# Four-axis palletizing robot arm, 700 kg

**Who needs it and why**
- Plants that stack bagged goods, bricks or drinks in full layers. They run the machines around the clock and repair them with their own fitters.
- A stopped arm stops the line, so worn units and leads must be replaceable on site.

**Work to be done**
- Payload 700 kg at a reach of 3,320 mm from the turning axis.
- Layers up to 1,200 × 1,000 mm.
- Over a pallet centred 1,800 mm from the turning axis, the tool face works from 400 to 2,000 mm above the floor.
- Conveyors and pallets may stand anywhere round the robot.
- Tool turns at least 300° each way.
- Speeds: swing 65°/s, other arm axes 60°/s, tool 150°/s, or more.
- The load stays level throughout, and stays up and level when power fails.

**Limits**
- Base, with its sockets, within 1,000 × 1,000 mm of floor.
- Arm no heavier than 3,200 kg, without cabinet.
- Dusty, hosed-down halls up to 45 °C; IP65.
- 20,000 running hours before a main gearbox is changed.
- Leads can be replaced without opening a gearbox.

**Must fit**
- Tool flange to ISO 9409-1-125-6-M10, with a clear passage of at least 50 mm.
- Gripper supply: 8 mm air hose at 6 bar; 24 V, 2 A and signals.
- Separate control cabinet on three-phase 400 V, with the drives and safety circuit.

**Making it**
- 300 a year.
- The maker is a heavy-machine builder. It cannot grind gear teeth, and the volume will not carry mass-production tooling.

# The design

**What 700 kg at 3.3 m asks**

The payload weighs 6.87 kN. At 3.32 m it puts 22.8 kN·m of tilt on the turning axis before the arm's own weight. I divide the reach into 420 mm from column axis to shoulder, two links of 1,300 mm, and 300 mm from the wrist pivot to the tool axis. Equal links let the arm fold close to its column and still reach the far pallet.

The first choice is where the elbow's motor goes. Down at the shoulder, working through a push rod, it would take about 120 kg off the elbow and save 1.5 kN·m at the shoulder. But I want 160° of elbow travel, to fold close and still stretch right out, so the rod would come within 10° of dead centre at each end. On a 400 mm lever that leaves 69 mm, and the elbow's 10.8 kN·m would become 156 kN in the rod. The motor and reducer stay at the elbow.

**Keeping the layer level**

The load hangs 300 mm ahead of the wrist pivot and tips it with 2.06 kN·m. A driven wrist would add a fifth axis and depend on its brake. A chain inside the arm would run on a sprocket of about 55 mm radius in the slim tip and carry 37 kN all day. Two parallelograms in series do it with plain rods: column to bell crank, bell crank to wrist. The wrist lever is 454 mm long and its end stands 229 mm above the pivot, so the upper rod carries 9 kN with the arm level. With the arm 21° up, where it meets its buffers, 73 mm of lever remain and the rod carries 28 kN, or about 30 with the wrist's own weight. That fixes the upper limit of the arm.

The rear rod lies in the same plane as the link arm. With the link arm leaning fully forward, a straight rod would run 132 mm from its axis and cut into it, so I bow the rod by 138 mm. At that lean it carries 15.6 kN, which bends its 52 × 87 mm middle to about 33 MPa, and the pocketed lengths beside it to about 37.

Each rod pivot has two tapered roller bearings back to back, preloaded by a ground shim. The plant can buy them anywhere.

**The shoulder's missing torque**

Because the wrist only translates, the payload acts as if it hung at the pivot. It asks 6.87 × 2.6 = 17.9 kN·m of the shoulder; with the links I estimate 27.5. The motor gives 48 N·m × 376 × 0.85 = 15.3 kN·m, so the shoulder needs a counterbalance.

Coil springs rising from 128 to 158 kN over 132 mm would store about 55 kJ, which means over 200 kg of spring. I use an oil cylinder of 80 mm bore on two nitrogen accumulators. At 315 bar it pushes with 158 kN, and on a lever of up to 128.5 mm that gives 20.3 kN·m. By my estimate at most 12.8 kN·m remain for the drive. A relief valve opens at 380 bar.

**Drives**

One motor serves column, shoulder and elbow, so one spare covers three axes. Each drives a cycloidal reducer through a spur stage. That lets the motor stand beside the axis and leaves the column's centre free for cables. The gears are bought with ground flanks.

- Column: 237:1 gives 9.7 kN·m rated and 30 peak. Loaded inertia is about 11,000 kg·m², so reaching 76°/s in one second takes 15 kN·m. The reducer's bearings are ordered for 50 kN·m of tilt; I estimate 47 in motion, too close to rely on until the finished weights are summed.
- Shoulder and elbow: reducers of 324 mm, rated 7 kN·m, and 17.5 at start and stop. Holding asks up to 12.8 and 10.8 kN·m. The motors manage that at 84% and 74% of their standstill torque, but the reducers run above their rating.
- Tool: 107:1 gives 456 N·m rated, and the controller allows 1.2 kN·m. A full layer has 142 kg·m², and turning it up to 168°/s in half a second takes 830 N·m. The reducer is hollow, with a sealed tube of 60 mm bore.

The column turns ±185°, more than once round, so a fixed stop would block part of the circle. A finger on the column instead pushes a sliding dog 75 mm either way to a buffer.

**Iron, and what 300 a year allows**

Base, column, both links, wrist, crank, anchor and rods are sand-cast ductile iron. Weldments would need jigs, stress relief and the same milling, and could hardly form the gear rooms and cable ways that cores give. Casting asks for 1.5° of draft, some 4 mm of stock on machined faces, and holes to drain and clamp by. The arm's walls are 32 mm. At 640 mm from the elbow, about where it works hardest, its 167 × 136 mm box sees only about 8 MPa from the payload, so stiffness and pouring decide the wall. Pins are turned from quenched and tempered 42CrMo4; covers are laser-cut sheet.

**Leads, assembly and repair**

The cabinet's cables plug into a socket panel behind the base, and the arm's leads lie in loose loops inside it. They rise through an 80 mm tube that keeps them out of the column's oil. With the loops, over 1.1 m of each shares the twist. Conduit takes those for the elbow and wrist up the link arm and round the crank, and the wrist's run on inside the arm. Grommets and seals are slit, so a lead with its contacts crimped on is laid in from the side.

Assembly goes upward: base and column reducer, column, link arm with its reducer, arm with its reducer, the bench-built wrist, counterbalance, rods and crank, then harness. Each reducer comes out as a unit once the next link is hoisted off. The counterbalance is let down through its valve first.

**Check against the brief**

One change called for below, under gearbox life, is not yet in the model that follows, and the robot can't be released until it is, nor until its cabinet is designed.

Reach is met: 420 + 1,300 + 1,300 + 300 = 3,320 mm. The motors hold 700 kg there. Over a pallet at 1,800 mm the tool face reaches 2,230 mm with the arm 20° up, and 400 mm is within both joints' ranges: met. All-round service is met with ±185°, and tool turn with ±350°. Turning a full layer is met, at 830 of the 1,200 N·m allowed; a layer with its mass off centre is to be tested. Speeds of 65, 60, 60 and 150°/s are met: the gearing gives 76, 76, 67 and 168, with the main motors at up to 4,760 of their 5,000 rpm. Levelling is met by the rods, with or without power. Every motor has a brake; holding 700 kg asks 12,800 / 376 = 34 N·m of the shoulder's, or 37 with the heavier elbow reducer called for below, which the motor's order must still state, and is to be tested.

The base with sockets covers about 735 × 860 mm: met. Its eight M24 anchors see up to about 29 kN in work, with the arm over a corner. I state 2,850 kg for floor and lifting gear: met. My castings and bought units add up to only about 1,925 kg, so the first machine must be weighed. The flange pattern, the 60 mm passage, the gripper supply and the 400 V cabinet connection are met. So is changing leads without opening a gearbox. The cabinet itself, with its drives and safety circuit, isn't in the model and has to be designed before release. IP65 is to be tested. For heat, I estimate 357 bar in the counterbalance at 55 °C, only 6% below the relief setting, so 45 °C isn't shown there until the valve's tolerance and the gas's warming in work are reckoned in; motor heating is to be tested.

Gearbox life is missed. At full load on the longest lever and a mean 2 rpm, the shoulder gives 6,000 × (15/2) × (7/12.8)^(10/3) ≈ 6,000 h, and the elbow is similar. Reaching 20,000 h takes a rating of about 10 kN·m. My column reducer has that rating and is 470 mm across; that size would swell the drum and hang more weight on the elbow. It weighs some 85 kg more than the elbow's, which at 1.3 m brings the shoulder to 13.9 kN·m. So both joints must have reducers of at least 11 kN·m, with the column's shoulder ring, the drum, the arm's hub and the stops beside them reshaped to make room. Whether the shoulder's motor and the column's tilt bearings still suffice has to be worked out before they are ordered. Empty return strokes will stretch the interval. The column's gearbox life is open too: starts and stops at 15 kN·m exceed its rated 10, so its life must be calculated from the torques and speeds of a working cycle, and a larger unit fitted if it falls short of 20,000 h.

Three more weak spots are mine. The reducers of column, shoulder and elbow are made to order, and their ratings need the supplier's word. The buffers stop a jogging arm, not a loaded one at full speed, so the cabinet's two-channel limit monitor must brake first. And where cuts run out in sloping cast skin, edges need dressing by hand before painting.

design.py (build123d, millimetres) builds the pieces and their assembly, and ends with product, the parts list, where each made piece names the folder of its shop programs. Its other words: bodies: what moves as one, the first standing still; joins: how the copies of a body hold; joints: a tree, each at 0 in the pose drawn; stops: copies that meet at the end of a range; loops: pins that close a linkage; couples: gears, screws, belts and cables; followers: pushed along until they touch; cables: drawn only; order: each copy with the way it comes from, and how far; show: about six seconds of the product at work; stands: false if it is held, hung or bolted down; mounted: what a wall, door or bench holds; pushed: stays until it is moved on; slings: cloth or cord fast to two bodies; yearly: how many are made in a year; spec: the ratings, loads, sizes and flows of such a product; drives: what moves each axis; tools: tool points with their payload. Part 1 of 4:

FILE: design.py
"""Four-axis palletizing robot: 700 kg payload, 3,320 mm reach."""
import functools
import math
from collections import defaultdict, namedtuple

from build123d import *


# The arm points to -y. The level axes run along x: "near" is +x, the link arm's side, and "far" is -x.
# ---------------------------------------------------------------- axes
BASE_TURN = -7
SHOULDER_OFFSET, SHOULDER_HEIGHT = 420, 680
LINK_LENGTH, LINK_ANGLE = 1300, 60
ARM_LENGTH = 1300
WRIST_OFFSET, FLANGE_DROP = 300, 185
REAR_LEVER = (385, 202)  # rearward and up, from the shoulder and from the elbow
FRONT_LEVER = (-392, 229)  # the same, from the elbow and from the wrist pivot
BALANCER_PIN = (35, 124)  # along and across the link arm
BALANCER_PIVOT = (265, 533)
COLUMN_SWING, SHOULDER_RANGE, ELBOW_RANGE = 185, (0, 130), (-130, 30)
OVERRUN = 2  # from a software limit to its buffer

# ---------------------------------------------------------------- faces along x
MOTOR_2_X, CARRIER_2_X, CASE_2_X = -52, 18, 118
RING_X = (28, 142)
DRUM_X = (147, 219)
LINK_X = (176, 336)
SLOT_X = (219, 317)
BALANCER_X = 268
STOP_X = (148, 186)
CHEEK_X, CHEEK_STEP = 350, 3
MOTOR_3_X, ARM_HUB_X, CARRIER_3_X = -56, 105, 180
AXLE_X, HUB_X = 250, (308, 388)
CRANK_X, CRANK_FACE_X = 341, 388
ANCHOR_X, REAR_ROD_X = 235, 238
LEVER_X, UPPER_ROD_X = 110, 113

# ---------------------------------------------------------------- faces along z
FOOT, FOOT_TOP, BASE_TOP = 720, 48, 252
HOUSING_TOP, PANEL_Y, BOX_X, BOX_Z = 230, 462, -362, 108
TUBE_1_Z = (140, 430)
CARRIER_1_Z, MOTOR_1_Z = 362, 432
DECK_Z = (398, 426)
TOWER_TOP = 662
CASE_4_Z, MOTOR_4_Z = -56, -12  # from the wrist pivot

# ---------------------------------------------------------------- gearing
Stage = namedtuple("Stage", "module pinion wheel reducer")
STAGE_1, STAGE_2, STAGE_3, STAGE_4 = Stage(2.5, 32, 96, 79), Stage(2.5, 32, 72, 167), Stage(2.5, 32, 72, 159), Stage(1.5, 44, 80, 59)
BACKLASH = 0.06  # off each wheel
MOTOR_1_AT, MOTOR_2_AT, MOTOR_3_AT = (-160, 0), (130, 0), (104, 78)
MOTOR_4_DISTANCE, MOTOR_4_ANGLE = 93, 160

# ---------------------------------------------------------------- levelling pivots
EYE_D, EYE_LENGTH, PIN_GRIP, PIN_D = 96, 62, 55, 40
SEAL_D, SEAL_DEPTH, SPACER_D, WRIST_JOURNAL = 62, 8, 50, 65
# Each pivot has two tapered roller bearings back to back, from start inside its eye. The cups bear on a circlip or shoulder that is gap wide,
# and the cones are clamped on a ring that is ground to give 0.03 of preload.
Bearings = namedtuple("Bearings", "bore d width gap start")
EYE_BEARINGS = Bearings(PIN_D, 68, 19, 2.5, 9)  # 32008 X, load centres 32 apart
HUB_BEARINGS = Bearings(70, 110, 25, 2.5, 12)  # 32014 X, 50 apart: 74 kN on one at most, against a static rating of 155
WRIST_BEARINGS = Bearings(50, 90, 32, 42, 11)  # 33210, 88 apart: 101 kN on one with the loaded arm up at its stop, against 160
CLIP_PLAY = 0.15
SHORT_GAP, LONG_GAP = 3, 41
PRESS, TUBE_PRESS = 0.04, 0.09
STOCK, START_HOLE = 4, 40
DRAFT = 1.5

PITCH = {3: 0.5, 4: 0.7, 5: 0.8, 6: 1.0, 8: 1.25, 10: 1.5, 12: 1.75, 16: 2.0}
CLEARANCE = {3: 3.4, 4: 4.5, 5: 5.5, 6: 6.6, 8: 9, 10: 11, 12: 13.5, 16: 17.5}
COUNTERBORE = {4: 8, 5: 10, 6: 11, 8: 15, 10: 18, 12: 20, 16: 26}
CENTRE = ((0, 0),)


def polar(radius, angle):
    return radius * math.cos(math.radians(angle)), radius * math.sin(math.radians(angle))


def circle(d, count, start=0, skip=()):
    """A bolt circle, without the places numbered in skip."""
    return [polar(d / 2, start + 360 * k / count) for k in range(count) if k not in skip]


def grid(width, height):
    return [(-width / 2, -height / 2), (width / 2, -height / 2), (width / 2, height / 2), (-width / 2, height / 2)]


def flipped(spots):
    """A pattern as the mating face sees it."""
    return [(x, -y) for x, y in spots]


# ---------------------------------------------------------------- bolt patterns
FOOT_BOLTS = grid(640, 470) + grid(470, 640)  # M24 anchors
CASE_1_BOLTS = circle(432, 18)  # the oil port passes between two of them
CARRIER_1_BOLTS = [polar(165, a) for a in (62, 75, 88, 101, 114, 127, 140, 220, 233, 246, 285, 298, 345, 358)]
CARRIER_1_DOWEL = [polar(165, 45)]
CASE_BOLTS = circle(300, 24, 7.5)
CARRIER_2_R = 115
CARRIER_2_BOLTS = [polar(CARRIER_2_R, side * a) for a in range(32, 180, 15) for side in (1, -1)]  # the pinion's room lies between the first two
CARRIER_2_DOWEL = [(-CARRIER_2_R, 0)]
CARRIER_3_BOLTS = circle(200, 20, 9, skip=(2, 7, 12, 17)) + circle(158, 4, 45)
CARRIER_3_DOWEL = [(70, 0)]
MOTOR_BOLTS = circle(215, 4, 45)  # IEC 60072 flange FF215
WRIST_MOTOR_BOLTS = circle(100, 4, 45)  # IEC 60072 flange FF100
CASE_4_BOLTS = circle(196, 24, -MOTOR_4_ANGLE, skip=(0, 1, 2, 22, 23))  # the pinion's room lies in the gap
COVER_4_BOLTS = circle(150, 16, 94, skip=(0,))
CARRIER_4_BOLTS = circle(100, 12, 15, skip=(0,))
CARRIER_4_DOWEL = [polar(50, 15)]
TOOL_BOLTS = circle(125, 12, skip=(0,))  # the six of ISO 9409-1-125-6-M10, and five between them
AXLE_BOLTS = circle(128, 8, 22.5)
WRIST_PIN_BOLTS = circle(96, 6, 30)
BALANCER_PIN_BOLTS = circle(78, 4, 45)
ANCHOR_BOLTS = [(126, 50), (126, 105), (126, 160), (190, 160)]
ANCHOR_DOWELS = [(186, 55), (186, 105)]
PANEL_BOLTS = [(76 * k - 190, y) for k in range(6) for y in (-70, 70)] + [(-190, 0), (190, 0)]
LID_BOLTS = [(59 * k - 118, y) for k in range(5) for y in (-48, 48)] + [(-118, 0), (118, 0)]
FLOOR_BOLTS, HARNESS_BOLTS, BOARD_BOLTS = circle(322, 16), grid(100, 100), grid(96, 42)
COVER_BOLTS = grid(132, 56)
CLAMP_PLATE_BOLTS = [(-22, 36), (22, 36)]
HOOD_BOLTS = grid(42, 58)
PAIR = [(-20, 0), (20, 0)]


# ================================================================ features
def facing(way, x, y, z):
    """The plane through a point that looks along an axis."""
    normal = [(1 if way[0] == "+" else -1) * (way[1] == axis) for axis in "XYZ"]
    return Plane((x, y, z), x_dir=(0, 1, 0) if way[1] == "X" else (1, 0, 0), z_dir=normal)


def outline(corners, inset=0.0):
    """A closed wire through corners (x, y, radius), anticlockwise, set in by inset."""
    points, arcs = [Vector(c[0], c[1]) for c in corners], []
    for k, corner in enumerate(corners):
        a, b = (points[k] - points[k - 1]).normalized(), (points[(k + 1) % len(points)] - points[k]).normalized()
        turn = math.atan2(a.cross(b).Z, a.dot(b))
        inward = Vector(-a.Y - b.Y, a.X + b.X).normalized()
        tip = points[k] + inward * (inset / math.cos(turn / 2))
        radius = max(corner[2] - inset * math.copysign(1, turn), 0.5) if len(corner) > 2 else 0
        reach = radius * math.tan(abs(turn) / 2)
        arcs.append((tip - a * reach, tip + inward * math.copysign(radius / math.cos(turn / 2) - radius, turn), tip + b * reach))
    edges = []
    for k, arc in enumerate(arcs):
        if len(corners[k]) > 2:
            edges.append(Edge.make_three_point_arc(*arc))
        edges.append(Edge.make_line(arc[2], arcs[(k + 1) % len(arcs)][0]))
    return Wire(edges)


def oblong(x0, x1, y0, y1, *radius):
    return [(x0, y0, *radius), (x1, y0, *radius), (x1, y1, *radius), (x0, y1, *radius)]


def lean(height, angle=DRAFT):
    return abs(height) * math.tan(math.radians(angle))


def drafted(z0, parting, z1, edge0=0, edge1=0):
    """Levels (z, inset) of a wall that leans in from the parting; its two edges are bevelled."""
    low = [(z0, lean(parting - z0) + edge0), (z0 + edge0, lean(parting - z0 - edge0))][:1 + bool(edge0)]
    high = [(z1, lean(z1 - parting) + edge1), (z1 - edge1, lean(z1 - edge1 - parting))][:1 + bool(edge1)]
    return low + [(parting, 0)] * (z0 < parting < z1) + high[::-1]


def slab(corners, levels, at=Plane.XY, mode=Mode.ADD, rounds=(0, 0)):
    """A loft of one outline through levels (z, inset); rounds: the fillets of its two rims."""
    with BuildPart(mode=Mode.PRIVATE) as body:
        loft([Pos(0, 0, z) * Face(outline(corners, inset)) for z, inset in levels], ruled=True)
        for end, radius in zip((0, -1), rounds):
            if radius:
                fillet(body.faces().sort_by(Axis.Z)[end].edges(), radius)
    add(at * body.part, mode=mode)


def prism(corners, z0, z1, at=Plane.XY, mode=Mode.ADD):
    extrude(at.offset(z0) * Face(outline(corners)), z1 - z0, dir=at.z_dir, mode=mode)


def turned(profile, at=Plane.XY, mode=Mode.ADD):
    """A revolve of corners (radius, z, fillet) about the plane's normal."""
    revolve(at * (Plane.XZ * Face(outline(profile))), Axis(at.origin, at.z_dir), mode=mode)


def boss(d, levels, at=Plane.XY, mode=Mode.ADD):
    turned([(0, levels[0][0]), *[(d / 2 - inset, z) for z, inset in levels], (0, levels[-1][0])], at, mode)


def ring(bore, d, z0, z1, at=Plane.XY, mode=Mode.ADD):
    turned([(bore / 2, z0), (d / 2, z0), (d / 2, z1), (bore / 2, z1)], at, mode)


def holes(profile, spots, at=Plane.XY):
    """The solids of a pattern of holes with the wall (radius, z), from the mouth down."""
    shape = Solid.revolve(Plane.XZ * Face(outline([(0, profile[0][1]), *profile, *[(0, profile[-1][1])] * bool(profile[-1][0])])), 360, Axis.Z)
    return [at * (Pos(x, y) * shape) for x, y in spots]


def drill_point(d):
    return d / 2 / math.tan(math.radians(59))


class Flat(namedtuple("Flat", "name at d spots bore stock", defaults=(CENTRE, 0, STOCK))):
    """A round machined face; stock is how high the metal stands over it."""

    def solids(self):
        return holes([(self.d / 2, self.stock + 1), (self.d / 2, 0)], self.spots, self.at)


class Pocket(namedtuple("Pocket", "name at width height radius stock", defaults=(10, STOCK))):
    """An oblong machined face, or the floor of a pocket that is stock deep."""

    def solids(self):
        floor = Face(outline([(x, y, self.radius) for x, y in grid(self.width, self.height)]))
        return [Solid.extrude(self.at * floor, self.at.z_dir * (self.stock + 1))]


class Seat(namedtuple("Seat", "name at d depth cored lead", defaults=(0, 1))):
    """A finished bore with a lead-in chamfer; cored is the hole that is there before."""

    def solids(self):
        r = self.d / 2
        return holes([(r + self.lead, 0), *[(r, -self.lead)] * bool(self.lead), (r, -self.depth)], CENTRE, self.at)


class Groove(namedtuple("Groove", "name at d width bore")):
    """A circlip groove above the plane."""

    def solids(self):
        return holes([(self.d / 2, self.width), (self.d / 2, 0)], CENTRE, self.at)


class Drilled(namedtuple("Drilled", "name at spots d depth reamed", defaults=(False,))):
    def solids(self):
        r = self.d / 2
        pilot = [(r - 0.1, -self.depth), (r - 0.1, -self.depth - 2)] * self.reamed
        return holes([(r, 0.5), (r, -self.depth), *pilot, (0, -self.depth - 2 * self.reamed - drill_point(self.d - 0.2 * self.reamed))], self.spots, self.at)


class Counterbored(namedtuple("Counterbored", "name at spots m grip sunk")):
    """Screw holes whose heads bear on the plane, sunk below the face."""

    def solids(self):
        head, r = COUNTERBORE[self.m] / 2, CLEARANCE[self.m] / 2
        return holes([(head, self.sunk + 1), (head, 0), (r, 0), (r, -self.grip - 1), (0, -self.grip - 1 - drill_point(2 * r))], self.spots, self.at)


class Tapped(namedtuple("Tapped", "name at spots m depth fine beyond", defaults=(0, 0))):
    """Tapped holes; the tap drill goes three pitches, or beyond, further."""

    @property
    def pitch(self):
        return self.fine or PITCH[self.m]

    @property
    def core(self):
        return round(self.m - self.pitch + 0.01, 1)

    @property
    def drilled(self):
        return self.depth + (self.beyond or 3 * self.pitch)

    def solids(self):
        r, core = self.m / 2, self.core / 2
        return holes([(r, 0.5), (r, -self.depth), (core, -self.depth), (core, -self.drilled), (0, -self.drilled - drill_point(self.core))], self.spots, self.at)

    def threads(self):
        return [{"male": False, "d": self.m, "pitch": self.pitch, "from": self.at.from_local_coords((x, y, 0)), "to": self.at.from_local_coords((x, y, -self.depth))}
                for x, y in self.spots]


def zero_notch(at):
    """The conical spot into which a zeroing gauge's feeler drops."""
    return Drilled("zeroing notch", at, CENTRE, 5, 1)


def stack_end(b):
    """From an eye's far face to the outer face of its near bearing."""
    return b.start + 2 * b.width + b.gap


def machine(features):
    add([solid for feature in features for solid in feature.solids()], mode=Mode.SUBTRACT)


# ================================================================ base
BASE_PARTING = 24
PANEL = facing("+Y", 0, PANEL_Y, 138)
LID = facing("-X", BOX_X, 0, BOX_Z)
UNDERSIDE = facing("-Z", 0, 0, 15)  # the floor plate's screws end 3.3 above the feet
BASE_EARTH = Tapped("earth screw", PANEL, [(-142, 104)], 8, 18)  # its face is left bare
BOX_DEPTH = 42
GAUGE_1_ANGLE, GAUGE_1_HEIGHT = 71, 36
GAUGE_BLOCK = Plane((*polar(368, GAUGE_1_ANGLE), HOUSING_TOP), x_dir=(*polar(1, GAUGE_1_ANGLE), 0), z_dir=(0, 0, 1))
GAUGE_BLOCK_BOLTS = [(4, -15), (4, 15)]
# Axis 1 turns more than once round, so the column's finger pushes a dog along this track, up to a buffer at either end
DOG_ANGLE, DOG_TRAVEL, DOG_FOOT, DOG_BUFFER = 100, 75, (48, 54, 24), 24
DOG_TRACK = Plane((*polar(303, DOG_ANGLE), BASE_TOP), x_dir=(*polar(1, DOG_ANGLE - 90), 0), z_dir=(0, 0, 1))
DOG_REACH = DOG_TRAVEL + DOG_FOOT[0] / 2
DOG_PAD = DOG_REACH + DOG_BUFFER + 15
KEEPER_BOLTS = [(x, 44) for x in (-108, -72, -36, 36, 72, 108)]
OIL_PORT_1 = facing("-Y", 0, -237, 228)
DRAIN_1 = Plane((*polar(256, 222), 166), z_dir=(*polar(1, 222), 0))  # level with the well's floor
BASE_CUTS = [
    *[Pocket("foot pad", facing("-Z", x, y, 0), 220, 220) for x, y in grid(524, 524)],
    Seat("floor plate seat", UNDERSIDE.offset(7), 364, 7, 290, 0),
    Flat("reducer face", facing("+Z", 0, 0, BASE_TOP), 480, bore=360),
    Seat("reducer seat", facing("+Z", 0, 0, BASE_TOP), 390.06, 30, 376),
    Flat("tube boss", facing("+Z", 0, 0, 162), 130, bore=60),
    Seat("tube seat", facing("+Z", 0, 0, 162), 90, 162 - TUBE_1_Z[0], 76),
    Tapped("reducer screws", facing("+Z", 0, 0, BASE_TOP), CASE_1_BOLTS, 16, 34),
    Flat("anchor faces", facing("+Z", 0, 0, FOOT_TOP - 2), 50, FOOT_BOLTS, stock=2),
    Seat("locating hole", facing("+Z", 298, -298, FOOT_TOP), 20, FOOT_TOP + 0.5),
    Seat("locating hole", facing("+Z", -298, 298, FOOT_TOP), 20, FOOT_TOP + 0.5),
    Pocket("gauge block face", GAUGE_BLOCK.shift_origin(GAUGE_BLOCK.from_local_coords((5, 0, 0))), 88, 57),
    Tapped("gauge block screws", GAUGE_BLOCK, GAUGE_BLOCK_BOLTS, 8, 17),
    Pocket("keeper face", DOG_TRACK.shift_origin(DOG_TRACK.from_local_coords((0, -12, 0))), 2 * DOG_PAD + 4, 164),
    Pocket("dog track", DOG_TRACK.offset(-DOG_FOOT[2]), 2 * (DOG_REACH + DOG_BUFFER), DOG_FOOT[1] + 0.4, 7, DOG_FOOT[2]),
    Tapped("keeper screws", DOG_TRACK, KEEPER_BOLTS, 12, 26),
]
BASE_SIDES = [Pocket("panel face", PANEL, 490, 280, stock=6), Pocket("lid face", LID, 300, 220, stock=6)]
BASE_TOOLING = Drilled("transport holes", facing("+Z", 0, 0, FOOT_TOP), grid(652, 556) + grid(556, 652), 11, FOOT_TOP + STOCK + 1)
BASE_DRILLING = [
    Drilled("anchor holes", facing("+Z", 0, 0, FOOT_TOP - 2), FOOT_BOLTS, 26, FOOT_TOP),
    Tapped("oil port", OIL_PORT_1, CENTRE, 16, 15, 1.5, 30),
    Tapped("oil drain", DRAIN_1, CENTRE, 16, 32, 1.5, 36),
    Tapped("floor plate screws", UNDERSIDE, FLOOR_BOLTS, 6, 14),
    BASE_EARTH,
    Tapped("panel screws", PANEL, PANEL_BOLTS, 6, 15),
    Tapped("lid screws", LID, LID_BOLTS, 6, 15),
    Tapped("board posts", LID.offset(-BOX_DEPTH), BOARD_BOLTS, 3, 7),
]


@functools.cache
def base_outside():
    with BuildPart() as base:
        half = FOOT / 2
        slab(oblong(-half, half, -half, half, 75), drafted(8, BASE_PARTING, 42), rounds=(3, 5))
        for angle in range(0, 360, 90):
            corner = Plane.XY.rotated((0, 0, angle))
            pad = [(165, 354, 10), (165, 230, 10), (230, 165, 10), (354, 165, 10), (354, 354, 69)]
            slab(pad, [(-STOCK, 1), (12, 0)], corner)
            slab(pad, [(38, 0), (FOOT_TOP, 3)], corner)
        turned([(0, 30), (305, 30), (304, 70, 20), (238, 190, 20), (236, BASE_TOP + STOCK), (191, BASE_TOP + STOCK), (188.5, 158, 4), (62, 158), (58, 166), (0, 166)])
        side = [(110, 190, 10), (200, 100, 10), (236, 100, 10), (236, 282, 8), (200, 292, 22), (200, 348, 22), (236, 358, 8), (236, PANEL_Y + 5.5, 14)]
        slab(side + [(-x, y, r) for x, y, r in side[::-1]], drafted(12, BASE_PARTING, HOUSING_TOP - 2), rounds=(3, 6))
        slab(oblong(-216, 216, PANEL_Y - 24, PANEL_Y + 5.8, 6), [(16, 1), (BASE_PARTING, 0), (222.5, 3.6), (226, 7)])  # the panel's face runs out on a cast bevel
        slab(oblong(-37, 46, -26, 26, 8), drafted(-8, -8, STOCK), GAUGE_BLOCK)
        slab([*oblong(-DOG_PAD, DOG_PAD, -46, 64, 14)[:3], (10 - DOG_PAD, 64, 10), (-DOG_PAD, 20, 40)], drafted(-30, -30, STOCK), DOG_TRACK)
        slab(oblong(BOX_X - 5.5, -204, -140, 140, 14), drafted(15, BASE_PARTING, 170, 8), rounds=(0, 4))
    return base.part


@functools.cache
def base_room():
    """The cable room under the reducer's well, with its ways to the panel and the board"""
    with BuildPart() as room:
        turned([(0, -40), (148, -40), (150, 40), (236, 44, 12), (236, 70, 12), (206, 116, 12), (38, 116, 18), (38, 200), (0, 200)])
        side = [(204, 250, 12), (166, 272, 20), (166, 368, 20), (204, 390, 12), (204, PANEL_Y - 32, 12)]
        for front, levels in (([(204, 100, 12)], drafted(44, 80, 112, 6, 6)), ([(90, 226, 100), (184, 132, 8), (203, 132, 8)], drafted(88, 100, 194, 6, 6))):
            slab(front + side + [(-x, y, r) for x, y, r in (front + side)[::-1]], levels)
        slab(oblong(-154, 154, 380, PANEL_Y + 30), drafted(90, 104, 186, 6, 6))
        slab(oblong(BOX_X - 30, -214, -106, 106, 8), drafted(BOX_Z - 38, BOX_Z, BOX_Z + 38, 6, 6))
        prism(oblong(BOX_X + BOX_DEPTH, BOX_X + BOX_DEPTH + 18, -60, 60, 4), 0, 200, mode=Mode.SUBTRACT)
        slab(oblong(-240, -150, -98, 98, 8), drafted(78, 90, 113))
    return room.part


def make_base():
    with BuildPart() as base:
        add(base_outside())
        add(base_room(), mode=Mode.SUBTRACT)
        machine([BASE_TOOLING, *BASE_CUTS, *BASE_SIDES, *BASE_DRILLING])
    return base.part


# ================================================================ column
BALANCER_PIN_D, BALANCER_STEP, BALANCER_TIP, EYE_SPACER_LENGTH = 50, 28, 92, 14.5  # from the pin's flange


def balancer_eye_cuts(at, sunk):
    """Seats of a counterbalance pin, whose flange bears on the plane"""
    return [
        Flat("pin flange recess", at, 97, stock=sunk),
        Seat("pin head bore", at, 60, 36),
        Flat("spacer face", at.offset(-BALANCER_TIP), 59, stock=3),
        Seat("pin tip bore", at.offset(-BALANCER_TIP), BALANCER_PIN_D, 34, lead=0.5),
        Tapped("pin screws", at, BALANCER_PIN_BOLTS, 6, 14),
    ]


COLUMN_PARTING = 412
PINION_ROOM_1, GEAR_ROOM_2, CARRIER_2_SEAT, GEAR_CASE_X = 62, 42, 26, -38
MOTOR_1 = facing("+Z", *MOTOR_1_AT, MOTOR_1_Z)
MOTOR_2 = facing("-X", MOTOR_2_X, MOTOR_2_AT[0] - SHOULDER_OFFSET, SHOULDER_HEIGHT)
CARRIER_2 = facing("+X", CARRIER_2_X, -SHOULDER_OFFSET, SHOULDER_HEIGHT)
PLUGS_2 = [facing("-X", GEAR_CASE_X, y - SHOULDER_OFFSET, z + SHOULDER_HEIGHT) for y, z in ((-16, -82), (-60, 20))]  # drain and level
REAR_PIN = facing("-X", BALANCER_X - 60, *BALANCER_PIVOT)
CHEEK_BRACKET = facing("+X", CHEEK_X, 4, 468)
CHEEK_BOLTS = [(80, -20), (80, 20)]
MANIFOLD = facing("+Z", -115, 272, MOTOR_1_Z)
MANIFOLD_BOLTS = grid(80, 38)
TUBE_MOUTH = facing("+Z", 0, 0, MOTOR_1_Z)
FILLER_1 = facing("+Z", -24, -80, MOTOR_1_Z)
GAUGE_R = 181  # from the shoulder's axis to its gauge's seat
GAUGE_2 = facing("+Z", 127, -SHOULDER_OFFSET, SHOULDER_HEIGHT + GAUGE_R)
# The seats of the shoulder's two buffers, rearward and up from its axis
FORWARD_STOP, BACK_STOP, BUFFER_HEIGHT = (52, -203), (204, -112), 15
SHOULDER_STOPS = [facing(way, sum(STOP_X) / 2, y - SHOULDER_OFFSET, z + SHOULDER_HEIGHT) for way, (y, z) in (("-Y", FORWARD_STOP), ("+Z", BACK_STOP))]
LIFTING_BOSS = Plane((78, -SHOULDER_OFFSET - polar(190, 30)[0], SHOULDER_HEIGHT - polar(190, 30)[1]), x_dir=(1, 0, 0), z_dir=(0, -1, 0)).offset(14)
COLUMN_SCREWS = Counterbored("carrier screws", facing("+Z", 0, 0, CARRIER_1_Z + 44), CARRIER_1_BOLTS, 16, 44, 30)
SHOULDER_SCREWS = Counterbored("carrier screws", facing("-X", CARRIER_2_X - 24, -SHOULDER_OFFSET, SHOULDER_HEIGHT), CARRIER_2_BOLTS[2:], 16, 24, 52)
# The counterbalance prises the carrier off on the pinion's side, so the two screws there are long enough to stretch
LONG_SHOULDER_SCREWS = Counterbored("long carrier screws", facing("-X", CARRIER_2_X - 48, -SHOULDER_OFFSET, SHOULDER_HEIGHT), CARRIER_2_BOLTS[:2], 16, 48, 28)
COLUMN_CUTS = [
    Seat("underside", facing("-Z", 0, 0, CARRIER_1_Z - 6 - STOCK), 404, STOCK, 240, 0),
    Seat("carrier seat", facing("-Z", 0, 0, CARRIER_1_Z - 6), 380.06, 6, 240),
    Drilled("carrier dowel", facing("-Z", 0, 0, CARRIER_1_Z), flipped(CARRIER_1_DOWEL), 12, 16, True),
    Pocket("motor 1 face", MOTOR_1.shift_origin((-100, 0, MOTOR_1_Z)), 350, 220),
    Seat("motor 1 spigot", MOTOR_1, 180.12, 4, 80),
    Seat("pinion room", MOTOR_1.offset(-4), 94, PINION_ROOM_1 - 4, START_HOLE, 0),
    Seat("tube seal seat", TUBE_MOUTH, 110, 13, 84),
    Seat("tube passage", TUBE_MOUTH.offset(-13), 96, 16, 84, 0),
    Tapped("motor 1 screws", MOTOR_1, MOTOR_BOLTS, 12, 16, 0, 3),
    Tapped("harness ring screws", TUBE_MOUTH, HARNESS_BOLTS, 6, 17),
    COLUMN_SCREWS,
    Tapped("oil filler", FILLER_1, CENTRE, 16, 15, 1.5, 15),
    Pocket("manifold face", MANIFOLD, 350, 80),
    Tapped("manifold screws", MANIFOLD, MANIFOLD_BOLTS, 8, 16),
    Pocket("anchor face", facing("+Z", 156, 100, TOWER_TOP), 140, 200),
    Tapped("anchor screws", facing("+Z", 0, 0, TOWER_TOP), ANCHOR_BOLTS, 16, 32),
    Drilled("anchor dowels", facing("+Z", 0, 0, TOWER_TOP), ANCHOR_DOWELS, 12, 16, True),
    Seat("carrier face", CARRIER_2.offset(STOCK), 248, STOCK, 180, 0),
    Seat("carrier seat", CARRIER_2.offset(CARRIER_2_SEAT), 264.05, CARRIER_2_SEAT, 250),
    Seat("gear room", CARRIER_2, 192, GEAR_ROOM_2, 180, 0),
    Drilled("carrier dowel", CARRIER_2, flipped(CARRIER_2_DOWEL), 12, 16, True),
    Seat("harness hole", CHEEK_BRACKET, 44, 36),
    Tapped("hood screws", CHEEK_BRACKET, HOOD_BOLTS, 6, 15),
    Tapped("bracket screws", CHEEK_BRACKET, CHEEK_BOLTS, 8, 16),
    Tapped("dress pack holes", facing("+X", CHEEK_X, 124, 585), PAIR, 12, 18),
    Pocket("motor 2 face", MOTOR_2, 216, 216),
    Seat("motor 2 spigot", MOTOR_2, 180.12, 4, 70),
    Seat("pinion room", MOTOR_2.offset(-4), 94, PINION_ROOM_1 - 4, START_HOLE, 0),
    Tapped("motor 2 screws", MOTOR_2, MOTOR_BOLTS, 12, 16, 0, 3),
    SHOULDER_SCREWS,
    LONG_SHOULDER_SCREWS,
    *balancer_eye_cuts(REAR_PIN, 28),
]
COLUMN_TOOLING = Drilled("weep holes", CARRIER_2.offset(CARRIER_2_SEAT + 2), [polar(148, a) for a in range(90, 260, 20)], 9, 50)
DECK_DRAINS = Drilled("drain holes", facing("+Z", 0, 0, DECK_Z[1]), [(-305, 120), (-285, 220), (-170, 322), (100, 322), (270, 180), (280, -150), (280, -215), (-110, -310)], 10, 60)
COLUMN_DRILLING = [
    Tapped("lifting eye's thread", LIFTING_BOSS, CENTRE, 12, 22),
    Drilled("pin's knock-out hole", facing("+X", CHEEK_X - CHEEK_STEP, *BALANCER_PIVOT), CENTRE, 8, 15),
    Tapped("zeroing gauge", GAUGE_2, CENTRE, 10, 18),
    *[Tapped("oil plug", at, CENTRE, 16, 17, 1.5, 3) for at in PLUGS_2],
    zero_notch(Plane((*polar(271, GAUGE_1_ANGLE), HOUSING_TOP + GAUGE_1_HEIGHT), z_dir=(*polar(1, GAUGE_1_ANGLE), 0))),
    *[Tapped("buffer screw", at, CENTRE, 6, 15) for at in SHOULDER_STOPS],
]


@functools.cache
def column_outside():
    side = Plane.YZ
    shoulder = facing("+X", 0, -SHOULDER_OFFSET, SHOULDER_HEIGHT)
    deck = [(346, -252, 20), (346, 150, 40), (224, 345, 40), (-200, 345, 60), (-332, 250, 40), (-332, -90, 40), (-200, -230, 200), (-72, -396, 100), (44, -528, 8), (140, -446, 20)]
    with BuildPart() as corbel:
        turned([(0, 366), (280, 366), (450, DECK_Z[0] + 2), (0, DECK_Z[0] + 2)])
        slab(deck, [(360, 8), (DECK_Z[0] + 4, 6)], mode=Mode.INTERSECT)
    with BuildPart() as column:
        turned([(0, 256), (271, 256, 3), (272, 305), (300, 306, 3), (300, 328, 4), (284, 350, 8), (296, 372, 8), (296, DECK_Z[0] + 12, 4), (0, DECK_Z[0] + 12)])
        slab(deck, drafted(DECK_Z[0], COLUMN_PARTING, DECK_Z[1]), rounds=(3, 4))
        add(corbel.part)
        # shoulder ring on its leg
        turned([(0, GEAR_CASE_X), (102, GEAR_CASE_X, 12), (175, RING_X[0], 18), (178, RING_X[1], 3), (0, RING_X[1])], shoulder)
        # the seat of motor 2 on its neck, and two ribs: one ends under the carrier's screws, the other level with the ring's block, so that the column can stand on its head
        slab(oblong(-102, 98, -102, 102, 14), drafted(-28, -28, STOCK), MOTOR_2, rounds=(4, 0))
        boss(180, drafted(-96, -96, -20), MOTOR_2)
        for y, top in ((40, -120), (194, GAUGE_R)):
            slab(oblong(y, y + 30, -260, top, 4), drafted(MOTOR_2_X + 6, 44, 44), shoulder, rounds=(5, 0))
        legs = [(x, [(front, 410), (-186, 410), (-186, 500, 40), (-240, 640), (-540, 640), (knee, 535, 30)]) for x, front, knee in ((42, -528, -548), (140, -446, -524))]
        loft([side.offset(x) * Face(outline(corners)) for x, corners in legs], ruled=True)
        slab(oblong(-530, -450, 790, GAUGE_2.origin.Z, 6), drafted(43, 43, 92), side, rounds=(3, 3))
        boss(46, [(-40, -4), (-3, 0), (0, 3)], LIFTING_BOSS)
        boss(22, drafted(-8, -8, 0), GAUGE_2)
        # the buffers' pedestal, under the drum
        (front, middle), (rear, top) = FORWARD_STOP, BACK_STOP
        prism([(front, -260), (160, -260), (160, -190, 40), (rear + 32, -140, 6), (rear + 32, top, 3), (rear - 50, top, 3), (120, -148, 60), (front, middle + 28, 1)], 120, STOP_X[1], shoulder)
        # gusset with two pockets, and the lug with the stop finger under it
        slab([(-524, 404, 4), (-466, 340, 20), (-250, 312, 4), (-250, 404, 4)], drafted(48, 90, 132), side, rounds=(3, 3))
        for x in (58, 96):
            slab(oblong(x, x + 26, 350, 396, 6), [(440, 3), (540, 0)], Plane.XZ, Mode.SUBTRACT)
        slab([(*polar(260, -118), 3), (*polar(308, -118), 6), (*polar(316, -105), 200), (*polar(316, -81), 200), (*polar(308, -68), 6), (*polar(260, -68), 3), (*polar(268, -93), 100)],
             drafted(278, 312, 312), rounds=(3, 0))
        prism(oblong(262, 302, -20, 20, 3), 257, 282, Plane.XY.rotated((0, 0, DOG_ANGLE - 180)))
        # bridge, tower and the two cheeks of the counterbalance
        slab([(-270, 560), (-150, 598, 60), (28, 598, 50), (28, 410), (60, 410), (60, TOWER_TOP - 4), (-60, TOWER_TOP - 4, 200), (-290, 770)], drafted(102, 120, 138), side, rounds=(4, 4))
        slab([(-300, 560), (-188, 470), (-188, 730, 120), (-330, 846, 100), (-420, 850)], drafted(41, 90, 139), side)
        slab([(24, 410), (204, 410), (184, TOWER_TOP + STOCK), (24, TOWER_TOP + STOCK)], drafted(98, 156, 213, 4, 4), side)
        slab([(150, 410), (300, 410), (338, 550, 70), (270, 610, 60), (150, 625)], drafted(180, 200, SLOT_X[0]), side, rounds=(4, 4))
        cheek = [(-276, 400, 7), (172, 396, 40), (236, 422, 30), (254, 467, 40), (352, 533, 24), (272, 598, 60), (230, 650, 36), (44, 622, 420), (-150, 504, 200)]
        slab(cheek, drafted(SLOT_X[1], 330, CHEEK_X, 3, 5), side)
        pivot = facing("+X", 0, *BALANCER_PIVOT)
        boss(104, drafted(210, 210, BALANCER_X - 28), pivot)
        boss(84, drafted(BALANCER_X + 30, 320, 320), pivot)
        slab(oblong(62, 150, 436, 606, 16), [(90, 0), (160, 3)], side, Mode.SUBTRACT)
        for y, z in ((-462, 466), (-404, 456), (-316, 478), (-254, 456), (-250, 548)):
            boss(30, [(20, 0), (104, 2)], facing("+X", 0, y, z), Mode.SUBTRACT)
        slab([(-382, 424, 3), (-370, 424, 3), (-370, 504, 4), (-430, 492, 3), (-396, 470, 60)], [(122, 1), (144, 0)], side.shift_origin((0, 0, 4)), Mode.SUBTRACT)
        slab(oblong(226, 400, 380, 700), [(CHEEK_X - CHEEK_STEP, 8), (CHEEK_X + 1, 0)], side, Mode.SUBTRACT)
        slab(oblong(210, 256, -40, 40, 14), [(250, 0), (392, 3)], Plane.XY.rotated((0, 0, -72)), Mode.SUBTRACT)
        slab(oblong(72, 108, -420, -296, 12), [(318, 0), (400, 2)], mode=Mode.SUBTRACT)
        slab(oblong(124, 164, -340, -282, 12), [(360, 0), (502, 3)], mode=Mode.SUBTRACT)
        # pads on the deck
        slab(oblong(-262, 66, -101, 101, 24), drafted(420, 420, MOTOR_1_Z + STOCK))
        slab(oblong(-136, 166, -32, 32, 8), drafted(-12, -12, STOCK), MANIFOLD)
        # the skirt round reducer 1, the gear room, and the room of reducer 2
        turned([(0, 250), (243, 250), (239, 388, 12), (200, 388, 12), (198, CARRIER_1_Z - 6 - STOCK), (129, CARRIER_1_Z - 6 - STOCK), (127, 403, 2), (43, 403), (42, 412), (44, 450), (0, 450)], mode=Mode.SUBTRACT)
        slab(oblong(-226, -190, -56, 56, 12), drafted(CARRIER_1_Z - 5, 392, 392))  # wall and floor of the pinion's room
        boss(86, [(-12, 2), (10, 0)], MOTOR_1, Mode.SUBTRACT)
        floor, seat, shelf = CARRIER_2_X - GEAR_ROOM_2, CARRIER_2_X + STOCK, CARRIER_2_X + CARRIER_2_SEAT
        turned([(0, floor), (91, floor), (92, seat), (127, seat, 2), (128, shelf), (165, shelf, 6), (167, 150), (0, 150)], shoulder, Mode.SUBTRACT)
        boss(70, [(8 - PINION_ROOM_1, 4), (10, 0)], MOTOR_2, Mode.SUBTRACT)
    return column.part


def make_column():
    with BuildPart() as column:
        add(column_outside())
        machine([COLUMN_TOOLING, DECK_DRAINS, *COLUMN_CUTS, *COLUMN_DRILLING])
    return column.part


# ================================================================ rod anchor; it and the links lie in x and y, with z across the robot
def pin_eye_cuts(x, y, z, spot=60):
    """The eye that grips a rod pin; z is its near face."""
    return [
        Flat("eye face", facing("+Z", x, y, z), EYE_D + 12),
        Seat("pin bore", facing("+Z", x, y, z), PIN_D, PIN_GRIP + 2),
        Flat("pin head face", facing("-Z", x, y, z - PIN_GRIP), spot, stock=20 if spot < EYE_D else STOCK),
    ]


def clip_groove(b, d, x, y, z):
    """The circlip's groove between two bearing cups; z is the eye's far face."""
    return Groove("circlip groove", facing("+Z", x, y, z + b.start + b.width), d, b.gap + CLIP_PLAY, b.d)


def bearing_eye_cuts(x, y, z):
    """The eye that holds a pair of tapered roller bearings; z is its far face."""
    return [
        Flat("eye face", facing("+Z", x, y, z + EYE_LENGTH), EYE_D + 12),
        Seat("bearing seat", facing("+Z", x, y, z + EYE_LENGTH), EYE_BEARINGS.d - PRESS, EYE_LENGTH - SEAL_DEPTH),
        Seat("seal seat", facing("+Z", x, y, z + SEAL_DEPTH), SEAL_D, SEAL_DEPTH + 2, lead=0.5),
        clip_groove(EYE_BEARINGS, 71, x, y, z),
        Flat("back of eye", facing("-Z", x, y, z), EYE_D + 12),
    ]


ANCHOR_PIN = (REAR_LEVER[0] - SHOULDER_OFFSET, SHOULDER_HEIGHT + REAR_LEVER[1] - TOWER_TOP)
ANCHOR_FOOT = Plane((0, 0, 0), x_dir=(0, 0, 1), z_dir=(0, 1, 0))
ANCHOR_SOLE = Plane((0, 0, 0), x_dir=(0, 0, 1), z_dir=(0, -1, 0))
ANCHOR_SCREWS = Counterbored("foot screws", ANCHOR_FOOT.offset(14), ANCHOR_BOLTS, 16, 14, 11)
ANCHOR_CUTS = [
    *pin_eye_cuts(*ANCHOR_PIN, ANCHOR_X),
    Pocket("sole", ANCHOR_SOLE.shift_origin((102, 0, 158)), 140, 190, stock=6),
    Drilled("dowels", ANCHOR_SOLE, flipped(ANCHOR_DOWELS), 12, 16, True),
    ANCHOR_SCREWS,
]
ANCHOR_PARTING = 186


@functools.cache
def anchor_outside():
    with BuildPart() as anchor:
        slab(oblong(24, 182, -5, 24, 4), drafted(102, ANCHOR_PARTING, 214), rounds=(2, 2))
        slab([(34, 10), (136, 10), (68, 166, 150), (8, 240, 20), (-40, 230), (-40, 182), (12, 160, 40)], drafted(160, ANCHOR_PARTING, 212), rounds=(4, 4))
        boss(EYE_D - 4, drafted(162, ANCHOR_PARTING, ANCHOR_X + STOCK, 3), facing("+Z", *ANCHOR_PIN, 0))
        slab([(58, 28, 5), (112, 28, 5), (42, 150, 5)], [(196, 2), (216, 0)], mode=Mode.SUBTRACT)
    return anchor.part


def make_rod_anchor():
    with BuildPart() as anchor:
        add(anchor_outside())
        machine(ANCHOR_CUTS)
    return anchor.part


# ================================================================ link arm
LINK_PARTING = 200
CLAMPS_ALONG = (264, 1014)
CASE_2 = facing("-Z", 0, 0, CASE_2_X)
CARRIER_3 = facing("-Z", LINK_LENGTH, 0, CARRIER_3_X)
AXLE = facing("+Z", LINK_LENGTH, 0, AXLE_X)
FRONT_PIN = facing("+Z", *BALANCER_PIN, BALANCER_X + 60)
PLUG_2 = facing("+Z", -106, -16, DRUM_X[1] - 4)
ELBOW_SCREWS = Counterbored("carrier screws", AXLE.offset(-26), CARRIER_3_BOLTS, 16, 44, 30)
CLAMP_FACES = [facing("+Z", x, -8, LINK_X[1]) for x in CLAMPS_ALONG]
LINK_CUTS = [
    Flat("reducer face", CASE_2, 330, bore=250),
    Seat("reducer seat", CASE_2, 274.05, 73, 262),
    Tapped("reducer screws", CASE_2, CASE_BOLTS, 12, 26),
    Flat("elbow face", CARRIER_3.offset(4.5), 280),
    Seat("carrier seat", CARRIER_3.offset(4.5), 250.05, 4.5),
    Drilled("carrier dowel", CARRIER_3, CARRIER_3_DOWEL, 12, 16, True),
    Flat("axle face", AXLE, 164),
    Seat("axle pilot", AXLE, 60, 8),
    Tapped("axle screws", AXLE, AXLE_BOLTS, 12, 24),
    ELBOW_SCREWS,
    *balancer_eye_cuts(FRONT_PIN, 8),
    Flat("oil plug face", PLUG_2, 26),
    Tapped("oil plug", PLUG_2, CENTRE, 16, 15, 1.5, 15),
    *[Tapped("clamp plate screws", at, CLAMP_PLATE_BOLTS, 8, 16) for at in CLAMP_FACES],
]
LINK_DRAINS = [(x + u, v + 6) for x in CLAMPS_ALONG for u, v in grid(100, 52)]
LINK_TOOLING = [Drilled("drain holes", facing("+Z", 0, 0, LINK_X[1]), LINK_DRAINS, 11, 60), Drilled("drain holes", facing("-Z", 0, 0, DRUM_X[0]), flipped(LINK_DRAINS), 11, 90)]
# The shoulder is zeroed with the link arm upright, and the elbow at a right angle
ELBOW_LUG, GAUGE_3_X = (1070, 1130), 150
GAUGE_3 = Plane((ELBOW_LUG[0] + lean(180 - GAUGE_3_X), 0, GAUGE_3_X), x_dir=(0, 1, 0), z_dir=(-1, 0, -lean(1)))
LINK_DRILLING = [zero_notch(facing("+X", 161.4, 0, GAUGE_2.origin.X)), Tapped("zeroing gauge", GAUGE_3, CENTRE, 10, 15, 0, 45)]


@functools.cache
def link_outside():
    back = [(-66, 108, 110), (8, -40, 300), (150, -142, 130), (380, -120, 900), (900, -102, 700), (1090, -140, 200), (1440, -138, 134)]
    far = [(1440, 138, 134), (1080, 130, 2000), (600, 148, 2500), (186, 204, 60), (128, 196, 60), (52, 210, 100), (-46, 196, 40)]
    near = [(1440, 138, 134), (1080, 118, 2000), (600, 134, 2500), (206, 160, 60), (140, 178, 60), (52, 204, 100), (-46, 196, 40)]
    # the column's rearward and up, as they lie when the link arm meets its buffers
    backward, forward = (Plane.XY.rotated((0, 0, -LINK_ANGLE - turn)) for turn in (SHOULDER_RANGE[0] - OVERRUN, SHOULDER_RANGE[1] + OVERRUN))
    nose, heel = FORWARD_STOP[0] - BUFFER_HEIGHT, BACK_STOP[1] + BUFFER_HEIGHT
    with BuildPart() as link:
        # the wide bevel runs along the front edge
        levels = [(LINK_X[0], far, 7, 0), (LINK_X[0] + 6, far, 1, 0), (LINK_PARTING, far, 0, 0), (LINK_X[1] - 28, near, 3, 0), (LINK_X[1], near, 18, -13)]
        loft([Pos(0, shift, z) * Face(outline(back + front, inset)) for z, front, inset, shift in levels], ruled=True)
        prism([(1186, 350), (1192, 280, 4), (1460, 280), (1460, 350)], -200, 200, Plane.XZ, Mode.SUBTRACT)
        boss(250, [(AXLE_X + STOCK, 4), (AXLE_X + 8, 1), (350, -2)], facing("+Z", LINK_LENGTH, 0, 0), Mode.SUBTRACT)
        boss(266, drafted(CARRIER_3_X - 8, LINK_PARTING, 190), facing("+Z", LINK_LENGTH, 0, 0))
        boss(64, [(296, 0), (350, -1.5)], facing("+Z", 880, -118, 0), Mode.SUBTRACT)  # the rear rod's pin dips into it as the link arm meets its buffer
        prism(oblong(nose, 140, -240, -100), 170, STOP_X[1] + 2, forward, Mode.SUBTRACT)
        # drum, and the haunch that blends it into the far face
        turned([(0, CASE_2_X - STOCK), (161, CASE_2_X - STOCK), (162, DRUM_X[0]), (172, DRUM_X[0], 2), (173.5, LINK_PARTING), (173, DRUM_X[1], 5), (0, DRUM_X[1])])
        loft([Pos(0, 0, z) * Face(outline([(60, -112, 10), (end, -100, 30), (end, front, 30), (186, 194, 60), (60, 158, 10)], inset))
              for z, end, front, inset in ((DRUM_X[0] + 2, 260, 182, 6), (LINK_X[0] + 8, 620, 138, 0))], ruled=True)
        slab([(ELBOW_LUG[0], -24, 8), (ELBOW_LUG[1], -24, 8), (ELBOW_LUG[1], 17.5, 8), (ELBOW_LUG[0], 49.5, 5)], drafted(130, 180, 180, 3))  # it meets the elbow's buffers, and holds its gauge
        # the lugs that meet the shoulder's buffers
        prism([(-90, -130), (-90, -200), (nose, FORWARD_STOP[1] - 5, 4), (nose, -130)], STOP_X[0], STOP_X[1] + 8, forward)
        prism([(130, heel), (BACK_STOP[0] + 14, heel, 4), (BACK_STOP[0] + 14, -10, 6), (130, -10)], STOP_X[0], STOP_X[1] + 8, backward)
        prism([(134, DRUM_X[1] + 4), (190, DRUM_X[1] - 34), (190, DRUM_X[1] + 4)], -110, 110, Plane.XZ.rotated((0, 0, 150)), Mode.SUBTRACT)  # the bevel on the drum's front
        turned([(0, 100), (133, 100), (131, CASE_2_X + 76, 2), (0, CASE_2_X + 76)], mode=Mode.SUBTRACT)
    return link.part


@functools.cache
def link_room():
    """The fork's slot and windows, and the hollow that runs from there to the elbow."""
    with BuildPart() as room:
        prism([(-220, -190), (166, -190), (81, 181, 12), (10, 181), (-4, 250), (-220, 250)], *SLOT_X)
        pin = facing("+Z", *BALANCER_PIN, 0)
        boss(84, drafted(210, 210, BALANCER_X - 30), pin, Mode.SUBTRACT)
        boss(100, drafted(BALANCER_X + 28, 320, 320), pin, Mode.SUBTRACT)
        slab([(24, 34, 8), (124, -76, 30), (170, -62, 24), (166, 24, 120), (132, 100, 10), (84, 52, 60)], [(306, 5), (350, -3)])
        slab(oblong(-38, 38, -14, 14, 13), [(0, 0), (50, 1)], Plane((66, 164, 252), x_dir=(5, 0, 4), z_dir=(0, 1, 0)))
        slab([(60, -36), (170, -36, 8), (180, -90, 20), (380, -72, 60), (880, -26, 200), (1170, -106, 14), (1156, -20), (1186, -20), (1186, 20), (1156, 20), (1170, 100, 14), (560, 96, 2000), (240, 126, 60), (60, 150)],
             drafted(SLOT_X[0] + 2, 256, 292, 10, 10))
        slab([(180, 56, 16), (470, 56, 16), (470, 118, 16), (230, 150, 60), (136, 140, 16)], drafted(196, 214, 240, 6, 6))
    return room.part


@functools.cache
def link_scallop():
    """Room for the rear rod's eye when the link arm lies flat"""
    with BuildPart() as scallop:
        slab([(560, -200), (1060, -200), (1060, -150), (890, -56, 70), (560, -130)], drafted(228, 268, 308, 4, 4))
    return scallop.part


def make_link_arm():
    with BuildPart() as link:
        add(link_outside())
        add(link_room(), mode=Mode.SUBTRACT)
        add(link_scallop(), mode=Mode.SUBTRACT)
        machine([*LINK_TOOLING, *LINK_CUTS, *LINK_DRILLING])
    return link.part


# ================================================================ arm
ARM_PARTING = 24

TIP_X, TIP_D = (-87, 41), 118
ARM_ROWS = [  # along, under side, top, far face, near face
    (-1300, -52, 52, -82, 40), (-1180, -47, 68, -60, 44), (-1060, -40, 84, -49, 54), (-850, -35, 109, -50, 72), (-640, -39, 128, -48, 88),
    (-460, -50, 141, -38, 100), (-290, -76, 151, -22, 112), (-145, -117, 157, -2, 123), (0, -158, 160, 12, 130)]
ARM_WALL, PINION_ROOM = 32, 64
CASE_3 = facing("+Z", 0, 0, ARM_HUB_X)
MOTOR_3 = facing("-Z", *MOTOR_3_AT, MOTOR_3_X)
COVER = facing("+Z", -318, 32, 118)
TIP_FACES = [facing(way, -ARM_LENGTH, 0, x) for way, x in zip(("-Z", "+Z"), TIP_X)]
BUFFER = facing("+Z", -191, -4, 154)
JUNCTION = Plane((-38, 84, MOTOR_3_X - 8), x_dir=(0, -1, 0), z_dir=(0, 0, -1))
STRETCHED = Plane.XY.rotated((0, 0, LINK_ANGLE - 180 - ELBOW_RANGE[0] + OVERRUN))  # x runs down the link arm when it meets the second buffer
ELBOW_STOPS = [facing("-Y", -200, -49.7, 152), Plane(STRETCHED.location * facing("-Y", 200, 39, 152).location)]
# The nose under the arm's tip meets two buffers in the wrist with the arm ARM_RISE above level, 9 degrees short of the upper rod's dead centre.
ARM_RISE, WRIST_STOP = 21, (-104, -10)  # the buffers' seat, rearward and up from the wrist pivot
NOSE = facing("+Z", -ARM_LENGTH, 0, 0).rotated((0, 0, ARM_RISE))
GROMMETS = [facing("-Z", -318, 32, -28), facing("-Z", -1040, 24, -50)]
PLUGS_3 = [facing("-Z", x, y, MOTOR_3_X - STOCK) for x, y in ((-20, -84), (-78, -32))]  # drain and filler
ARM_CUTS = [
    Seat("reducer face", CASE_3.offset(STOCK), 328, STOCK, 250, 0),
    Seat("reducer seat", CASE_3, 274.05, 73, 262),
    Tapped("reducer screws", CASE_3, CASE_BOLTS, 12, 26),
    *[Flat("tip face", at, 130, bore=70) for at in TIP_FACES],
    *[Seat("bearing seat", at, WRIST_BEARINGS.d - PRESS, WRIST_BEARINGS.start + WRIST_BEARINGS.width, 74) for at in TIP_FACES],
    Pocket("cover face", COVER, 164, 96),
    Tapped("cover screws", COVER, COVER_BOLTS, 6, 14),
    Pocket("buffer pocket", BUFFER, 38, 58, 6, 16),
    Tapped("buffer screw", BUFFER, CENTRE, 6, 15),
    Pocket("motor face", MOTOR_3, 200, 200, stock=6),
    Seat("motor spigot", MOTOR_3, 180.12, 4, START_HOLE),
    Seat("pinion room", MOTOR_3.offset(-4), 94, PINION_ROOM - 4, START_HOLE, 0),
    Tapped("motor screws", MOTOR_3, MOTOR_BOLTS, 12, 16, 0, 3),
    Pocket("junction face", JUNCTION, 84, 92),
    Tapped("junction screws", JUNCTION, HOOD_BOLTS, 6, 17),
    *[Flat("grommet face", at, 64, bore=34) for at in GROMMETS],
    *[Seat("grommet hole", at, 44, 12, 34) for at in GROMMETS],
    *[Tapped("oil plug", at, CENTRE, 16, 15, 1.5, 20) for at in PLUGS_3],
]
ARM_TOOLING = Drilled("clamping holes", facing("+Z", 0, 0, ARM_PARTING + 6), [(-1366, -12), (-1366, 12), *[(x, y) for x in (182, 202) for y in range(-104, -43, 20)], (162, -104)], 7, 30)
ARM_DRILLING = [Tapped("elbow stop", at, CENTRE, 6, 15) for at in ELBOW_STOPS]


def arm_section(row, wall=0):
    x, low, top, far, near = row
    corners = [(low + lean(ARM_PARTING - far), far, 9), (low, ARM_PARTING), (low + lean(near - ARM_PARTING), near, 9),
               (top - lean(near - ARM_PARTING), near, 9), (top, ARM_PARTING), (top - lean(ARM_PARTING - far), far, 9)][::-1]
    if wall:
        corners = oblong(low + wall, top - wall, far + wall, near - wall, 10)
    return Plane.YZ.offset(x) * Face(outline(corners))


@functools.cache
def arm_outside():
    with BuildPart() as arm:
        loft([arm_section(row) for row in ARM_ROWS])
        boss(TIP_D, drafted(TIP_X[0] - STOCK, ARM_PARTING, TIP_X[1] + STOCK), facing("+Z", -ARM_LENGTH, 0, 0))
        reach, face = WRIST_STOP[0] - 18, WRIST_STOP[1] - BUFFER_HEIGHT
        slab([(reach, face - 22, 8), (-14, -57), (-14, face), (reach, face, 3)], drafted(TIP_X[0] + STOCK, ARM_PARTING, ARM_PARTING + 8), NOSE)
        turned([(0, MOTOR_3_X - STOCK), (118, MOTOR_3_X - STOCK, 12), (163, 2, 20), (164, ARM_PARTING), (162, ARM_HUB_X + STOCK), (0, ARM_HUB_X + STOCK)])
        slab(oblong(-108, 108, -108, 108, 40), drafted(MOTOR_3_X - 5, ARM_PARTING, 44), facing("+Z", *MOTOR_3_AT, 0), rounds=(3, 12))
        for lug in (oblong(-1375, -1348, -24, 24, 9), oblong(96, 211, -114, -10, 9)):
            slab(lug, drafted(8, ARM_PARTING, ARM_PARTING + 6))
        slab(oblong(-78, 78, -40, 40, 8), drafted(-24, -24, STOCK), COVER)
        slab(oblong(-234, -167, -51, 44, 6), drafted(100, 100, 170), rounds=(0, 3))
        slab(oblong(167, 232, 39 - lean(152 - ARM_PARTING), 98, 6), drafted(ARM_PARTING, ARM_PARTING, 172), STRETCHED, rounds=(0, 3))
        slab(oblong(110, 190, 40, 94, 6), drafted(40, 40, ARM_HUB_X - 1), STRETCHED)
        boss(84, [(-20, 1), (8, 0)], MOTOR_3, Mode.SUBTRACT)
        for angle in (-20, 45, 105):  # they core out the motor's seat
            slab(oblong(66, 86, -24, 24, 9), [(-70, 2), (8, 0)], MOTOR_3.rotated((0, 0, angle)), Mode.SUBTRACT)
        slab(oblong(-38, 38, -42, 42, 8), drafted(-76, -76, STOCK), JUNCTION)
        boss(332, [(ARM_HUB_X + STOCK, 0.6), (136, 0)], mode=Mode.SUBTRACT)
        boss(82, [(TIP_X[0] - 6, 0), (ARM_PARTING, 3), (50, 2)], facing("+Z", -ARM_LENGTH, 0, 0), Mode.SUBTRACT)
        for at in GROMMETS:
            boss(60, drafted(-16, -16, STOCK), at)
        turned([(0, MOTOR_3_X + 29), (96, MOTOR_3_X + 29, 2), (98, MOTOR_3_X + 62), (130, MOTOR_3_X + 63), (133, 120), (0, 120)], mode=Mode.SUBTRACT)
    return arm.part


@functools.cache
def arm_room():
    """The cable way, with its three windows"""
    with BuildPart() as room:
        loft([arm_section(row, ARM_WALL) for row in [*ARM_ROWS[1:7], (-166, -110, 156, -5, 121)]])
        slab(oblong(-190, -122, 70, 116, 10), drafted(34, 48, 64, 4, 4))
        slab(oblong(-52, 52, -22, 22, 12), [(-60, 0), (40, 3)], COVER)
        for at in GROMMETS:
            boss(38, [(-50, 0), (40, 2)], at)
    return room.part


def make_arm():
    with BuildPart() as arm:
        add(arm_outside())
        add(arm_room(), mode=Mode.SUBTRACT)
        machine([ARM_TOOLING, *ARM_CUTS, *ARM_DRILLING])
    return arm.part


# ================================================================ bell crank
CRANK_PARTING = 356
HUB = facing("+Z", 0, 0, HUB_X[1])
HUB_SEAL_DEPTH = 10
CRANK_CLAMP = Plane((-280, 246, CRANK_FACE_X), x_dir=(*polar(1, 152), 0), z_dir=(0, 0, 1))
CRANK_CUTS = [
    Flat("hub face", HUB, 160, bore=80),
    Seat("hub bearing seat", HUB, HUB_BEARINGS.d - 1.25 * PRESS, HUB_X[1] - HUB_X[0] - HUB_SEAL_DEPTH, 86),
    Seat("hub seal seat", facing("+Z", 0, 0, HUB_X[0] + HUB_SEAL_DEPTH), 100, HUB_SEAL_DEPTH + 2, 86, 0.5),
    clip_groove(HUB_BEARINGS, 112.3, 0, 0, HUB_X[0]),
    Flat("back of hub", facing("-Z", 0, 0, HUB_X[0]), 170, bore=80),
    *bearing_eye_cuts(*FRONT_LEVER, CRANK_X),
    *bearing_eye_cuts(*REAR_LEVER, CRANK_X),
    Pocket("clamp plate face", CRANK_CLAMP.shift_origin(CRANK_CLAMP.from_local_coords((0, 36, 0))), 90, 44),
    Tapped("clamp plate screws", CRANK_CLAMP, CLAMP_PLATE_BOLTS, 8, 16),
]
CRANK_TOOLING = Drilled("drain holes", facing("+Z", 0, 0, 366), [(-204, 132), (96, 46), (110, 120)], 7, 26)


@functools.cache
def crank_outside():
    web = [(-410, 204), (-230, 116, 500), (0, -118, 88), (170, 84, 260), (396, 158), (380, 240), (120, 160, 600), (-110, 156, 600), (-380, 262)]
    recess = [(-334, 188, 6), (-218, 128, 400), (-70, -22, 6), (66, -18, 6), (160, 98, 260), (330, 153, 8), (322, 206, 8), (122, 145, 600), (-113, 141, 600), (-320, 222, 6)]
    with BuildPart() as crank:
        slab(web, drafted(CRANK_X + 1, CRANK_PARTING, CRANK_FACE_X - 2), rounds=(4, 4))
        slab(recess, [(366, 5), (370, 1), (392, 0)], mode=Mode.SUBTRACT)
        turned([(0, HUB_X[0] - STOCK), (79, HUB_X[0] - STOCK), (82, CRANK_PARTING), (81, 376, 4), (72, 380), (71, HUB_X[1] + STOCK), (0, HUB_X[1] + STOCK)])
        boss(86, [(300, -2), (CRANK_PARTING, 0), (400, -2)], mode=Mode.SUBTRACT)
        for lever in (FRONT_LEVER, REAR_LEVER):
            boss(EYE_D + 2, drafted(CRANK_X - STOCK, CRANK_PARTING, CRANK_X + EYE_LENGTH + STOCK), facing("+Z", *lever, 0))
        slab(oblong(-38, 38, 22, 50, 10), drafted(CRANK_X + 6 - CRANK_FACE_X, CRANK_PARTING - CRANK_FACE_X, STOCK), CRANK_CLAMP)
        window = [(-122, 66, 14), (-40, 90, 90), (36, 82, 12), (38, 112, 12), (-48, 126, 130), (-132, 98, 14)]
        slab(window, [(330, -1.5), (CRANK_PARTING, 0), (390, -2)], mode=Mode.SUBTRACT)
    return crank.part


def make_bell_crank():
    with BuildPart() as crank:
        add(crank_outside())
        machine([CRANK_TOOLING, *CRANK_CUTS])
    return crank.part


# ================================================================ levelling rods
REAR_ROD_MID = REAR_ROD_X + 34
ROD_STUDS = [(100, -31), (650, -138), (1200, -31)]
REAR_ROD_CUTS = [
    *bearing_eye_cuts(0, 0, REAR_ROD_X),
    *pin_eye_cuts(LINK_LENGTH, 0, CRANK_X - LONG_GAP, EYE_D + 12),
]
REAR_ROD_TOOLING = Drilled("dress pack holes", facing("+Z", 0, 0, REAR_ROD_MID + 30), ROD_STUDS, 9, 58)


@functools.cache
def rear_rod_outside():
    mid = Plane.XY.offset(REAR_ROD_MID)
    bow = [(-10, -44), (650, -220, 1100), (1310, -44), (1304, 36), (650, -124, 1000), (-4, 36)]
    pocket = [(134, -65, 22), (480, -154, 900), (612, -163, 22), (615, -113, 22), (488, -105, 900), (146, -19, 22)]
    with BuildPart() as rod:
        slab(bow, drafted(-26, 0, 26), mid, rounds=(5, 5))
        for corners in (pocket, [(LINK_LENGTH - x, y, r) for x, y, r in pocket[::-1]]):
            slab(corners, [(9, 2), (30, 0)], mid, Mode.SUBTRACT, (5, 0))
            slab(corners, [(-30, 0), (-9, 2)], mid, Mode.SUBTRACT, (0, 5))
        boss(EYE_D + 2, drafted(-34 - STOCK, 0, 28 + STOCK), mid)
        boss(EYE_D - 2, drafted(-27 - STOCK, 0, 28 + STOCK), facing("+Z", LINK_LENGTH, 0, REAR_ROD_MID))
        for x, y in ROD_STUDS:
            boss(34, [(20, 0), (30, 2)], facing("+Z", x, y, REAR_ROD_MID))
    return rod.part


def make_rear_rod():
    with BuildPart() as rod:
        add(rear_rod_outside())
        machine([REAR_ROD_TOOLING, *REAR_ROD_CUTS])
    return rod.part


# The upper rod runs in from the crank, outside the link arm, to the wrist's lever.
UPPER_ROD_MIDS = (UPPER_ROD_X + EYE_LENGTH / 2, CRANK_X - SHORT_GAP - PIN_GRIP / 2)
UPPER_ROD_SKEW = math.degrees(math.atan2(UPPER_ROD_MIDS[1] - UPPER_ROD_MIDS[0], ARM_LENGTH))
UPPER_ROD_MID = Plane(Pos(0, 0, UPPER_ROD_MIDS[0]) * Rot(0, -UPPER_ROD_SKEW, 0))
